Chromatography laboratories, and small filling lines, draw solvents from ordinary glass bottles through thin tubes. Loose caps let vapour out and dust in. Caps that hold the tubes fast wind them up each time a bottle is changed.

We need a screw cap for GL45 solvent bottles that leads up to four tubes through to the liquid, uncut, each set to its own depth. Users lock and free the tubes by hand. Unused openings must take the plugs and vent valves they already own. The bottle is never pressurised. Water, ethanol, methanol and acetonitrile splash and evaporate beneath the cap, which is also steam-sterilised. Small bottles stand close together and tip easily, so width and mass matter.

| Item | Target or limit |
|---|---|
| Yearly volume | 10,000 |
| Bottle neck, DIN 168 GL45 | 44.7 mm over thread, pitch 4 mm; bore 30 mm nominal; lip 31 to 41 mm across; 24 mm free from lip to shoulder |
| Tubes | four, 3.175 mm (1/8 inch) outside |
| Users' plugs and valves | 1/4-28 UNF, flat-bottom; seat 6.4 to 8.5 mm down |
| Turn of the tubes while a bottle is changed | under a quarter turn |
| Closing torque | by hand, at most 3 N m |
| Pull on a locked tube | holds 10 N |
| Finger room between neighbouring tube fixings | at least 4 mm |
| Width | at most 60 mm |
| Mass, ready to use | at most 75 g |
| Sterilising | steam, 121 °C, 20 minutes, repeatedly |
| Factory cost, tooling spread over three years | at most €25 |

---

**What the cap has to bear**

The bottle holds no pressure, so the loads come from hands. Closing the cap squeezes a seal on the glass lip. I allow 300 N there. With friction of 0.2 on the glass thread and 0.1 under the part that presses, that takes 300 × (5.7 + 1.9 mm) = 2.3 N m, and other drag brings it to about 2.5 N m. Each tube fixing sees 0.2 N m from the fingers, and 0.3 N m from a strong hand. Steam at 121 °C makes plastics grow and creep, so the seal on the bottle may not depend on a rigid plastic keeping its size.

**Keeping the tubes still**

A one-piece cap with four tapped holes is cheapest, but it takes the tubes round through every turn of closing. I split it: a collar screws on to the neck, and an insert carrying the tubes sits inside, free to turn. The collar's ceiling presses a flange on the insert, and the flange presses the seal.

The insert's 33.5 mm journal runs in a 34 mm opening, with 0.25 mm of play a side. Above the 2 mm ceiling a retaining ring leaves 0.3 to 0.4 mm of end play, so the insert lifts off with the collar. A snap bead on the insert would save the ring, but it must be squeezed through the opening and would take a set. A screwed ring is another machined piece. A stock DIN 471 circlip for a 32 mm shaft costs little and needs only a groove, 30.3 mm across and 1.6 mm wide. It carries only the pull of opening; the closing load goes through the flange.

**An insert that solvents leave alone**

Stainless steel would hold threads best. But a steel boss of 32 mm, only as deep as the 7.5 mm ports, with a 2 mm flange, already weighs about 61 g. With 24 g of other pieces the cap reaches 85 g, against 75 g allowed. PEEK rod costs several times as much as PTFE by volume, which tells against it for a piece of this size. PTFE resists all four liquids and slides well under the collar. Its price is creep.

PTFE cannot be injection moulded, so the insert is turned from rod, then drilled and tapped. The spigot is 29.2 mm across. Heated by 100 °C it grows by about 0.4 mm and still enters a 30 mm bore.

**Two seals on one neck**

An O-ring alone depends on the bore, which varies between glassmakers. A face gasket alone may stick to the lip and pull off the insert. I use both.

The gasket is 2 mm silicone of 50 Shore A with a PTFE face toward the bottle. The lip covers 565 mm², so 300 N gives 0.53 MPa; I expect about 15% squeeze, or 0.3 mm. The rubber follows the plastics as they creep. Its 28.5 mm bore grips the 29.2 mm spigot.

The O-ring, 26 × 2 mm, sits ahead of the gasket and keeps it on. On its 26.6 mm seat in a 30 mm bore, the cord has 1.7 mm of room: 15% squeeze. Bare FKM swells in methanol and acetonitrile, so the ring is bought with an FEP jacket.

**Four ports inside one O-ring**

The tubes must slide through and lock at any depth, which rules out barbs and flanged tube ends. Each port takes a bought ETFE ferrule and a hollow nut. Using the users' own 1/4-28 thread lets the same port take a plug or valve.

With 9.5 mm nut heads and 4 mm of finger room, the port circle must be at least 13.5 / sin 45° = 19.1 mm. Outward, the 3.3 mm passages run into the O-ring's seat. A 21 mm circle leaves 5.3 mm between heads and 1.15 mm of PTFE beside the seat.

The port floor is 7.5 mm down. At 8.5 mm, the deepest that the users' plugs allow, any bedding-in of the PTFE would pass the limit; 7.5 mm leaves 1 mm for that and the tolerance. The tap stops at 6.1 mm, and a full-size plug would jam there. A 6.4 mm relief, 2.5 mm high, clears the way to the floor.

Air must replace the liquid drawn. A vent valve in a port would leave three for tubes, and one in the middle could be only 3.5 mm across before it took the fingers' 4 mm. So the insert has a plain vent: a 2 mm bore up its middle meets a 1 mm bore that leaves through the boss's side, between two ports, where dust can't fall in. Half a litre of air a minute needs under 3 mbar, and a drop of water caught there clears at about 3 mbar. Methanol, the quickest of the four liquids to escape, loses about 10 mg a day through it at 20 °C.

**Locking a tube with finger force**

The nut's tip has a cone of 20° a side. Half a turn advances it 0.45 mm and closes the ferrule's nose by 0.33 mm on diameter, enough to bite about 0.1 mm a side behind the nose's lead-in. The slope, 0.36, is steep enough to let go when slackened. The ferrule is the nut's only stop: the head stays 8.1 mm above the insert. Tight, the nut reaches 4.1 mm into the port, of which 3.3 mm is full thread. That is 3.6 turns, and a thrust of 150 N presses their flanks with about 5 MPa.

The nuts are PEEK. At 0.3 N m the threaded shank sees about 13 MPa in shear, at its 5.24 mm root over a 3.47 mm bore. At 40,000 a year they are moulded; turning would waste about half of a costly rod. The knurl runs along the pull, and the bore and head are drafted.

**A collar that leaves its mould**

Filling the 60 mm limit would give walls of over 7 mm, which sink and cool slowly. At 54 mm the wall behind the thread is at most about 4.3 mm, and 2.5 N m needs about 95 N at the grip. Polypropylene stands the steam and is light. At 10,000 a year an unscrewing mould suits the cost aim better than turning each collar.

The round thread is 45.3 mm across with a 1.36 mm ridge, overlapping the neck's by 1.06 mm a side. It runs on into the ceiling so that the core can screw out. Twelve pockets in the rim take fixed teeth that hold the collar meanwhile. The 36 flutes lean with the 3° draft.

**Putting it together**

1. Pull the gasket on to the insert, PTFE face toward the bottle.
2. Warm the O-ring and push it over a cone into its groove.
3. Put the collar over the boss and spring on the circlip.
4. Drop in four ferrules, base down, and run in the nuts.

**Check against the brief**

| Target | Verdict |
|---|---|
| 10,000 a year | To be tested: moulds and die suit it, but the inserts need 40,000 undercut reliefs a year |
| GL45 neck | Met at nominal size; the rim stays 4.7 mm clear of the shoulder |
| Four 3.175 mm tubes | Met at nominal size, with the ferrule's 3.2 mm bore the tightest place; it leaves only 0.025 mm, so the tolerances of tube and ferrule are still to be checked; the vent in the insert leaves all four ports to tubes |
| 1/4-28 seat, 6.4 to 8.5 mm | Met as machined, at 7.5 mm. With a tolerance of 0.1 mm either way, 0.9 mm is left for the floor to bed in; whether it stays within that through steam and retightening is to be tested |
| Tubes turn under a quarter turn | To be tested |
| At most 3 N m | To be tested; about 2.5 N m estimated |
| Tube holds 10 N | To be tested |
| 4 mm finger room | Met, 5.3 mm |
| 60 mm wide | Met, 54 mm |
| 75 g | Met, about 57 g |
| Steam, 121 °C | To be tested, off the bottle; on the neck the O-ring can still seal with the collar slack, and the vent is too narrow to rely on. A closed bottle may burst or scald, so the instructions have the cap taken off first |
| €25 | Not costed; moulded collar and nuts, PTFE rod and stock rings and ferrules serve it. The insert's machining and the moulds, spread over 30,000 caps, must be priced first |

**Where it is weak**

- As the cap tightens, the ceiling drags the insert with about 0.57 N m, while the gasket holds it with 0.54 N m plus the O-ring's drag. That is too close, so the instructions have the user steady the insert by its boss. Before release the ceiling must also press on a narrower ring, nearer the axis, to lower its drag; that isn't in the model yet. Round the 34 mm opening this can't bring the drag below 0.51 N m, so if the insert still turns in the test, the gasket also needs a face that grips the glass better.
- A normal 0.2 N m on a nut presses the port floor with an estimated 150 N over 8.3 mm², or 18 MPa. PTFE beds in under that. Nuts need retightening after sterilising, and ferrules wear out. A strong hand's 0.3 N m loads the floor and the port's thread half as much again, so both must be tested at that, hot and cold. If the floor sinks too far, a stiff washer under each ferrule must spread the load.
- Bores under 29.6 mm are too narrow; above 30.6 mm the gasket seals alone. The buyer has yet to say how far the bottles' bores vary; the spigot and seat must suit them.
- The O-ring's jacket must stretch 12% to pass the 29.2 mm lip. That step needs proving; if the jacket creases or stays stretched, the lip must be made smaller.
- Each port's relief is an undercut off the insert's axis, four per insert. It needs a small slot cutter in a driven spindle, or its own setting on the lathe.
- The vent is always open. It doesn't filter the air it lets in, and air takes this way even when a port holds the user's own vent valve. A bottle that falls over can drip through it. This isn't settled: the vent needs a filter and a means of shutting it, which the model lacks, unless the buyer accepts a plain vent; that answer isn't in yet. The vent's side bore is one more cut with a driven drill.

design.py (build123d, millimetres) builds the pieces and their assembly, and ends with product, the parts list, where each made piece names the folder of its shop programs. Its other words: bodies: what moves as one, the first standing still; joins: how the copies of a body hold; joints: a tree, each at 0 in the pose drawn; flexible: thin and springy; order: each copy with the way it comes from, and how far; show: about six seconds of the product at work; stands: false if it is held, hung or bolted down; comes_out: pulls right out; bends: pressed aside as the other moves; part_of: the larger machine; yearly: how many are made in a year; spec: the ratings, loads, sizes and flows of such a product.

FILE: design.py
"""GL45 bottle cap with four 1/4-28 ports for 1/8 inch tube."""
import math

from build123d import *


# Collar; z runs from its rim to its top
COLLAR_D, COLLAR_H, COLLAR_DRAFT = 54, 25, 3
RIM_FLAT_D, RIM_BEVEL, RIM_ROUND, TOP_ROUND, MOUTH_CHAMFER = 51, 0.2, 0.4, 1.2, 0.3
CEILING_T, CEILING_ROUND, OPENING_D = 2, 1, 34
GL_D, GL_PITCH, GL_FLANK, GL_DEPTH, GL_CREST_R = 45.3, 4, 30, 1.36, 1  # GL45 cap thread, DIN 168: ridge 1.36 x 2.7
GL_START_Z, GL_START_ANGLE, GL_RUN_IN, GL_SUNK = 2.8, 148, 8.5, 0.2
GL_TURNS = 6  # the ridge runs on into the ceiling, so that the mould's core screws out freely
BAND_H, BAND_STEP, FLUTES, FLUTE_R, FLUTE_DEPTH = 5.5, 0.5, 36, 4, 0.6
POCKETS, POCKET_CIRCLE, POCKET_L, POCKET_W, POCKET_DEPTH, POCKET_DRAFT = 12, 48.5, 4, 1.7, 1.2, 3

# Seals
GASKET_D = 41.5  # 50 Shore A, clear of the thread's crest; the lip of a GL45 neck squeezes it about 15%
GASKET_BORE, GASKET_T = 28.5, 2  # stretched over the spigot, PTFE face toward the bottle
ORING_CORD = 2  # the 30 bore of a GL45 neck squeezes it 15%, and 25% at 121 C

# Insert; z runs from its wetted face to its top
SPIGOT_D, SPIGOT_CHAMFER = 29.2, 0.5  # enters the 30 bore of a GL45 neck
LIP_T, SEAT_D, SEAT_W = 1.3, 26.6, 2.7  # the O-ring's groove, 68% full in the neck and 79% at 121 C
FLANGE_D, FLANGE_T = 41.5, 2
JOURNAL_D, END_PLAY = 33.5, 0.3  # runs in the collar's opening
BOSS_D, BOSS_CHAMFER, INSERT_H = 32, 0.5, 21
PORTS, PORT_CIRCLE, PORT_ANGLE = 4, 21, -25
TUBE_D, PASSAGE_D = 3.175, 3.3  # 1/8 inch tube, and the bore that passes it in insert and nut
LEAD_IN_D = 3.6  # mouth of each passage and of the ferrule's nose
UNF_D, UNF_PITCH, TAP_DRILL = 6.35, 0.907, 5.5  # 1/4-28 UNF
PORT_DEPTH, TAP_DEPTH, PORT_MOUTH_D = 7.5, 6.1, 7  # 1/4-28 flat-bottom port, with 1 to spare for bedding-in; a tight nut engages 4.1
RELIEF_D, RELIEF_W = 6.4, 2.5  # takes the thread's run-out, so that a plug or vent valve seats on the floor
VENT_D, VENT_BORE_D, VENT_Z = 1, 2, 16  # side bore, middle bore, and the side bore's level, above the circlip

# Circlip, DIN 471 32 x 1.5
CLIP_T, CLIP_B, CLIP_LUG, CLIP_LUG_W, CLIP_HOLE, CLIP_GAP = 1.5, 3.6, 5.2, 5, 2.5, 4.7
CLIP_GROOVE_D, CLIP_GROOVE_W = 30.3, 1.6

# Tube nut, a 1/4-28 flangeless fitting; z runs from its tip to its head
HEAD_D, HEAD_H, HEAD_CHAMFER, HEAD_DRAFT = 9.5, 10, 0.5, 0.8
KNURLS, KNURL_DEPTH = 40, 0.25
SHANK_L, TIP_CHAMFER, NECK_ROUND = 12.2, 0.5, 0.5
BORE_DRAFT, CONE_D, CONE_ANGLE = 0.5, 4.6, 20  # the cone is steep enough to let go of the ferrule

# Flangeless ferrule for 1/8 inch tube, as sold; z runs from its base to its nose
FERRULE_D, NOSE_D, FERRULE_BORE, FERRULE_H, BASE_H = 4.85, 3.8, 3.2, 4.95, 2.2

UPRIGHT = (Align.CENTER, Align.CENTER, Align.MIN)


def tan(degrees):
    return math.tan(math.radians(degrees))


CEILING_Z = COLLAR_H - CEILING_T
NUT_L = SHANK_L + HEAD_H
CONE_DEPTH = (CONE_D - PASSAGE_D) / 2 / tan(CONE_ANGLE)

# Levels and places on the insert
GASKET_Z = LIP_T + SEAT_W
FLANGE_Z = GASKET_Z + GASKET_T
SHOULDER_Z = FLANGE_Z + FLANGE_T
CLIP_Z = SHOULDER_Z + CEILING_T + END_PLAY
FLOOR_Z = INSERT_H - PORT_DEPTH
NUT_Z = FLOOR_Z + FERRULE_H - (CONE_D - NOSE_D) / 2 / tan(CONE_ANGLE)  # the nut's cone touches the ferrule's nose
PORT_PLACES = [place.position for place in PolarLocations(PORT_CIRCLE / 2, PORTS, PORT_ANGLE)]


def make_collar_shell():
    """The collar with a plain bore at its thread's major diameter."""
    rim, bore = COLLAR_D / 2, GL_D / 2
    grip, top = (rim - BAND_STEP - z * tan(COLLAR_DRAFT) for z in (BAND_H, COLLAR_H))
    with BuildPart() as shell:
        with BuildSketch(Plane.XZ) as wall:
            Polygon((bore, BAND_H), (grip, BAND_H), (top, COLLAR_H), (OPENING_D / 2, COLLAR_H), (OPENING_D / 2, CEILING_Z), (bore, CEILING_Z), align=None)
            for corner, radius in (((top, COLLAR_H), TOP_ROUND), ((bore, CEILING_Z), CEILING_ROUND)):
                fillet(wall.vertices().sort_by_distance(corner)[0], radius)
        revolve(axis=Axis.Z)
        # Grip flutes, from the band to the top
        with PolarLocations(rim - BAND_STEP - FLUTE_DEPTH + FLUTE_R, FLUTES):
            Cylinder(FLUTE_R, COLLAR_H + BAND_H, rotation=(0, -COLLAR_DRAFT, 0), align=UPRIGHT, mode=Mode.SUBTRACT)
        # Smooth band at the mouth, proud of the flutes; its rim falls away outside the pockets
        with BuildSketch(Plane.XZ) as band:
            Polygon((bore + MOUTH_CHAMFER, 0), (RIM_FLAT_D / 2, 0), (rim, RIM_BEVEL), (grip + BAND_STEP, BAND_H), (bore, BAND_H), (bore, MOUTH_CHAMFER), align=None)
            fillet(band.vertices().sort_by(Axis.X)[-2:], RIM_ROUND)
        revolve(axis=Axis.Z)
        # Pockets that keep the collar from turning with the mould's core
        with BuildSketch():
            with PolarLocations(POCKET_CIRCLE / 2, POCKETS):
                Rectangle(POCKET_W, POCKET_L)
        extrude(amount=POCKET_DEPTH, taper=POCKET_DRAFT, mode=Mode.SUBTRACT)
    return shell.part


def make_collar():
    """Screws on to the bottle; its ceiling presses the insert's flange."""
    apex = GL_DEPTH - GL_CREST_R + GL_CREST_R / math.sin(math.radians(GL_FLANK))  # where the thread's flanks would meet
    foot = (apex + GL_SUNK) * tan(GL_FLANK)
    with BuildSketch(Plane.XZ.shift_origin((GL_D / 2, 0, 0))) as ridge:
        Polygon((GL_SUNK, foot), (-apex, 0), (GL_SUNK, -foot), align=None)
        fillet(ridge.vertices().sort_by(Axis.X)[0], GL_CREST_R)
    helix = Helix(GL_PITCH, GL_PITCH, GL_D / 2)
    turn, run_in = sweep(ridge.sketch, helix, is_frenet=True), extrude(ridge.sketch, GL_RUN_IN, dir=-helix.tangent_at(0))
    shell = make_collar_shell()
    with BuildPart() as collar:
        add(shell)
        # Round thread, turn by turn; it rises out of the wall and ends in the ceiling
        for n, stretch in [(0, run_in), *enumerate([turn] * GL_TURNS)]:
            with Locations((0, 0, GL_START_Z + n * GL_PITCH)):
                add(stretch, rotation=(0, 0, GL_START_ANGLE))
        split(bisect_by=Plane.XY.offset(COLLAR_H), keep=Keep.BOTTOM)
    return collar.part


def make_insert():
    """Lip, O-ring seat, gasket seat, flange, journal, circlip groove and boss, with the four ports and the vent."""
    steps = [(SPIGOT_D, 0, LIP_T), (SEAT_D, LIP_T, GASKET_Z), (SPIGOT_D, GASKET_Z, FLANGE_Z), (FLANGE_D, FLANGE_Z, SHOULDER_Z),
             (JOURNAL_D, SHOULDER_Z, CLIP_Z), (CLIP_GROOVE_D, CLIP_Z, CLIP_Z + CLIP_GROOVE_W), (BOSS_D, CLIP_Z + CLIP_GROOVE_W, INSERT_H)]
    with BuildPart() as insert:
        with BuildSketch(Plane.XZ):
            Polygon((0, 0), *[(d / 2, z) for d, *ends in steps for z in ends], (0, INSERT_H), align=None)
        revolve(axis=Axis.Z)
        chamfer(insert.edges().group_by(Axis.Z)[0], SPIGOT_CHAMFER)
        chamfer(insert.edges().group_by(Axis.Z)[-1], BOSS_CHAMFER)
        # Ports: tube passage and flat floor, then thread and lead-in
        with Locations((0, 0, INSERT_H)), Locations(*PORT_PLACES):
            CounterBoreHole(PASSAGE_D / 2, TAP_DRILL / 2, PORT_DEPTH)
            CounterSinkHole(UNF_D / 2, PORT_MOUTH_D / 2, TAP_DEPTH, 90)
        # At each floor: the thread's relief, and the passage's lead-in
        with Locations((0, 0, FLOOR_Z)), Locations(*PORT_PLACES):
            Cylinder(RELIEF_D / 2, RELIEF_W, align=UPRIGHT, mode=Mode.SUBTRACT)
            CounterSinkHole(PASSAGE_D / 2, LEAD_IN_D / 2, FLOOR_Z, 90)
        # Vent: up the middle, then out through the boss's side between two ports
        Cylinder(VENT_BORE_D / 2, VENT_Z + VENT_BORE_D / 2, align=UPRIGHT, mode=Mode.SUBTRACT)
        with Locations(Pos(0, 0, VENT_Z) * Rot(0, 0, PORT_ANGLE + 180 / PORTS) * Rot(0, 90, 0)):
            Cylinder(VENT_D / 2, BOSS_D, align=UPRIGHT, mode=Mode.SUBTRACT)
    return insert.part


def make_gasket():
    with BuildPart() as gasket:
        with BuildSketch():
            Circle(GASKET_D / 2)
            Circle(GASKET_BORE / 2, mode=Mode.SUBTRACT)
        extrude(amount=GASKET_T)
    return gasket.part


def make_o_ring():
    """26 x 2, as stretched on its seat. It seals in the neck's bore and keeps the gasket on."""
    with BuildPart() as ring:
        Torus((SEAT_D + ORING_CORD) / 2, ORING_CORD / 2)
    return ring.part


def make_circlip():
    """Keeps the collar on the insert, free to turn."""
    inner, across = CLIP_GROOVE_D / 2, (CLIP_GAP + CLIP_LUG_W) / 2
    down = math.sqrt((inner + CLIP_LUG - CLIP_HOLE) ** 2 - across**2)
    with BuildPart() as clip:
        with BuildSketch() as flat:
            with Locations((0, 0.2 * CLIP_B)):
                Circle(inner + 0.8 * CLIP_B)  # off centre: the ring thins toward its lugs
            with Locations((-across, -0.6 * inner), (across, -0.6 * inner)):
                Rectangle(CLIP_LUG_W, inner + CLIP_LUG, align=(Align.CENTER, Align.MAX))
            Circle(inner + CLIP_LUG, mode=Mode.INTERSECT)
            Circle(inner, mode=Mode.SUBTRACT)
            Rectangle(CLIP_GAP, inner + 2 * CLIP_LUG, align=(Align.CENTER, Align.MAX), mode=Mode.SUBTRACT)
            fillet(flat.vertices(), 0.15 * CLIP_B)
            with Locations((-across, -down), (across, -down)):
                Circle(CLIP_HOLE / 2, mode=Mode.SUBTRACT)
        extrude(amount=CLIP_T)
    return clip.part


def make_tube_nut():
    """The cone in its tip closes the ferrule's nose on the tube."""
    head, shank, bore = HEAD_D / 2, UNF_D / 2, PASSAGE_D / 2
    with BuildPart() as nut:
        with BuildSketch(Plane.XZ) as half:
            Polygon((CONE_D / 2, 0), (shank - TIP_CHAMFER, 0), (shank, TIP_CHAMFER), (shank, SHANK_L), (head, SHANK_L),
                    (head - HEAD_H * tan(HEAD_DRAFT), NUT_L), (bore + (NUT_L - CONE_DEPTH) * tan(BORE_DRAFT), NUT_L), (bore, CONE_DEPTH), align=None)
            chamfer(half.vertices().sort_by(Axis.X)[-2:], HEAD_CHAMFER)
            chamfer(half.vertices().sort_by_distance((bore, NUT_L))[0], HEAD_CHAMFER)  # leads the tube in
            fillet(half.vertices().sort_by_distance((shank, SHANK_L))[0], NECK_ROUND)
        revolve(axis=Axis.Z)
        # Straight knurl: vee grooves that lean with the head's draft
        with PolarLocations(head, KNURLS), Locations(Pos(0, 0, SHANK_L) * Rot(0, -HEAD_DRAFT, 0)):
            Box(KNURL_DEPTH * math.sqrt(2), KNURL_DEPTH * math.sqrt(2), NUT_L, rotation=(0, 0, 45), align=UPRIGHT, mode=Mode.SUBTRACT)
    return nut.part


def make_ferrule():
    """Soft ETFE, close on the tube: the nut swages its nose before the port's floor gives."""
    with BuildPart() as ferrule:
        with BuildSketch(Plane.XZ):
            Polygon((0, 0), (FERRULE_D / 2, 0), (FERRULE_D / 2, BASE_H), (NOSE_D / 2, FERRULE_H), (0, FERRULE_H), align=None)
        revolve(axis=Axis.Z)
        with Locations((0, 0, FERRULE_H)):
            CounterSinkHole(FERRULE_BORE / 2, LEAD_IN_D / 2, FERRULE_H, 90)
    return ferrule.part


ON_COLLAR = Pos(0, 0, COLLAR_D / 2) * Rot(-90, 0, 0)
ON_INSERT = ON_COLLAR * Pos(0, 0, CEILING_Z - SHOULDER_Z)

if __name__ == "__main__":
    tube_nut, ferrule = make_tube_nut(), make_ferrule()
    assembly = Compound(children=[
        ON_INSERT * make_insert(),  # Insert-1
        ON_COLLAR * make_collar(),  # Collar-1
        ON_INSERT * Pos(0, 0, GASKET_Z) * make_gasket(),  # Gasket-1
        ON_INSERT * Pos(0, 0, GASKET_Z - ORING_CORD / 2) * make_o_ring(),  # O-ring-1
        ON_INSERT * Pos(0, 0, CLIP_Z) * make_circlip(),  # Circlip-1
        *[ON_INSERT * Pos(port.X, port.Y, FLOOR_Z) * ferrule for port in PORT_PLACES],  # Ferrule
        *[ON_INSERT * Pos(port.X, port.Y, NUT_Z) * tube_nut for port in PORT_PLACES],  # Tube nut
    ])


def on_port(port, z, aside=0):
    """A point on or beside a port's axis, in the product."""
    return list((ON_INSERT * Pos(port.X + aside, port.Y, z)).position)


OUT, IN = [0, 1, 0], [0, -1, 0]
NUMBERS = range(1, PORTS + 1)
NUT_TIGHT, NUT_SLACK, NUT_OUT = -180, 180, 1500  # degrees from where the nut touches its ferrule; half a turn closes the nose by 0.33
ORING_ENTERS, GASKET_LANDS, CAP_SHUT = 1080, 1230, 1260  # degrees of the collar on the bottle, from the first thread
ON_FLUTES = [COLLAR_D / 2 - BAND_STEP - COLLAR_H / 2 * tan(COLLAR_DRAFT), COLLAR_H / 2, COLLAR_D / 2]
GL_THREAD = {"male": False, "d": GL_D, "pitch": GL_PITCH, "from": [0, 0, 0], "to": [0, 0, CEILING_Z]}  # formed on a core that unscrews
NUT_THREAD = {"male": True, "d": UNF_D, "pitch": UNF_PITCH, "from": [0, 0, 0], "to": [0, 0, SHANK_L - NECK_ROUND]}
PORT_THREADS = [{"male": False, "d": UNF_D, "pitch": UNF_PITCH, "from": [p.X, p.Y, INSERT_H], "to": [p.X, p.Y, INSERT_H - TAP_DEPTH]} for p in PORT_PLACES]
BY_NUT = {"joint": "nut 1", "grip": "Tube nut-1", "at": on_port(PORT_PLACES[0], NUT_Z + SHANK_L + HEAD_H / 2, HEAD_D / 2), "hold": "Insert-1",
          "by": [["Tube nut-1", "Ferrule-1"], ["Tube nut-1", "Insert-1"]], "source": "worked"}
BY_COLLAR = {"grip": "Collar-1", "at": ON_FLUTES, "source": "worked"}

product = {
    "name": "GL45 four-port bottle cap",
    "yearly": 10000,
    "pieces": {
        "Insert": {"folder": "insert", "material": "PTFE", "finish": "white plastic", "threads": PORT_THREADS},
        "Collar": {"folder": "collar", "material": "PP", "finish": "#0d5fc2 plastic", "threads": [GL_THREAD]},
        "Gasket": {"folder": "gasket", "material": "silicone", "finish": "#cfd3d6 rubber"},
        "O-ring": {"bought": "FEP-encapsulated FKM O-ring 26x2", "material": "rubber FKM", "finish": "#12946e rubber", "grams": 0.5},
        "Circlip": {"bought": "shaft circlip DIN 471 32 x 1.5, groove 30.3 x 1.6", "material": "stainless spring steel 301", "finish": "stainless steel", "grams": 3.5},
        "Ferrule": {"bought": "flangeless ferrule for 1/8 inch tube, ETFE", "material": "ETFE", "finish": "#d9b23a plastic", "grams": 0.07, "flexible": True},
        "Tube nut": {"folder": "tube_nut", "material": "PEEK", "finish": "#a39a8a plastic", "threads": [NUT_THREAD]},
    },
    "bodies": {"insert": ["Insert-1"], "collar": ["Collar-1"], **{f"nut {n}": [f"Tube nut-{n}"] for n in NUMBERS}},
    "joins": [["Circlip-1", "Insert-1", "snap"]],
    "joints": [
        {"name": "swivel", "type": "hinge", "on": "insert", "moves": "collar", "at": [0, CEILING_Z, COLLAR_D / 2], "axis": OUT},
        *[{"name": f"nut {n}", "type": "screw", "on": "insert", "moves": f"nut {n}", "at": on_port(port, INSERT_H), "axis": OUT,
           "pitch": UNF_PITCH, "range": [NUT_TIGHT, NUT_OUT], "comes_out": True} for n, port in zip(NUMBERS, PORT_PLACES)],
    ],
    "bends": [[f"Ferrule-{n}", f"Tube nut-{n}"] for n in NUMBERS],
    "order": [
        {"put": ["Insert-1"]},
        {"put": ["Gasket-1"], "from": IN, "travel": 10},
        {"put": ["O-ring-1"], "from": IN, "travel": 10},
        {"put": ["Collar-1"], "from": OUT, "travel": 40},
        {"put": ["Circlip-1"], "from": OUT, "travel": 15},
        {"put": [f"Ferrule-{n}" for n in NUMBERS], "from": OUT, "travel": 12},
        {"put": [f"Tube nut-{n}" for n in NUMBERS], "from": OUT, "travel": 10},
    ],
    "show": [
        {"move": {f"nut {n}": 6 * NUT_SLACK for n in NUMBERS}, "seconds": 2},
        {"move": {"swivel": -360}, "seconds": 2},
        {"move": {f"nut {n}": NUT_TIGHT for n in NUMBERS}, "seconds": 2},
    ],
    "stands": False,
    "part_of": "GL45 solvent bottle",  # with the user's tubes; air enters by the insert's vent when liquid is drawn
    "spec": {
        "mates": [["Collar-1", "GL45 cap"], ["Insert-1", "1/4-28 port"], ["Tube nut-1", "1/4-28 fitting"]],
        "wetted": ["Insert-1", "O-ring-1", "Gasket-1", *[f"Ferrule-{n}" for n in NUMBERS]],
        "meets": ["water", "ethanol", "methanol", "acetonitrile", "autoclave"],  # solvents run in the tubes; the seals meet their vapour and drips
        "range_c": [4, 121],
        "size": [COLLAR_D, None, COLLAR_D],
        "grams": 57,
        "flows": [{"of": "ethanol", "bar": 0, "in": on_port(port, 1), "out": on_port(port, NUT_Z + NUT_L - 1), "bore": TUBE_D} for port in PORT_PLACES],
        "loads": [{"joint": "nut 1", "newton_metres": 0.3}, {"on": "Gasket-1", "newtons": 300, "way": OUT}],  # the bottle's lip, at 2.5 N m on the collar
        "acts": [
            {"act": "fitting nut open", **BY_NUT, "from": NUT_TIGHT, "to": NUT_SLACK, "curve": [[NUT_TIGHT, 160], [NUT_TIGHT / 2, 70], [0, 5], [NUT_SLACK, 5]]},
            {"act": "push tube through", "mate": "1/8 inch tube", "from": 0, "to": 60, "at": on_port(PORT_PLACES[0], NUT_Z + NUT_L), "hold": "Insert-1",
             "by": ["the tube's curl from its coil, rubbing in the bores"], "curve": [[0, 0], [20, 0.2], [40, 0.5], [60, 0.5]], "source": "estimated"},
            {"act": "screw cap close", **BY_COLLAR, "mate": "GL45 bottle", "from": 0, "to": CAP_SHUT, "by": ["Gasket-1", "O-ring-1", ["Collar-1", "Insert-1"]],
             "curve": [[0, 20], [ORING_ENTERS, 50], [GASKET_LANDS, 300], [CAP_SHUT, 2500]]},
            {"act": "fitting nut close", **BY_NUT, "from": NUT_SLACK, "to": NUT_TIGHT, "curve": [[NUT_SLACK, 5], [0, 5], [NUT_TIGHT / 2, 90], [NUT_TIGHT, 200]]},
            {"act": "screw cap open", **BY_COLLAR, "mate": "GL45 bottle", "from": CAP_SHUT, "to": 0, "by": ["Gasket-1", "O-ring-1", ["Collar-1", "Insert-1"]],
             "curve": [[CAP_SHUT, 1300], [GASKET_LANDS, 250], [ORING_ENTERS, 50], [0, 20]]},
            {"act": "spin the collar on the insert", **BY_COLLAR, "joint": "swivel", "from": 0, "to": 360, "hold": "Insert-1", "by": [["Collar-1", "Insert-1"]],
             "curve": [[0, 1], [360, 1]]},
            {"act": "lift", **BY_COLLAR, "mate": "GL45 bottle", "from": 0, "to": 200, "by": ["weight"], "curve": [[0, 0.6], [200, 0.6]]},
            {"act": "take a nut out to renew its ferrule", **BY_NUT, "from": NUT_SLACK, "to": NUT_OUT, "curve": [[NUT_SLACK, 5], [NUT_OUT, 2]]},
        ],
    },
}
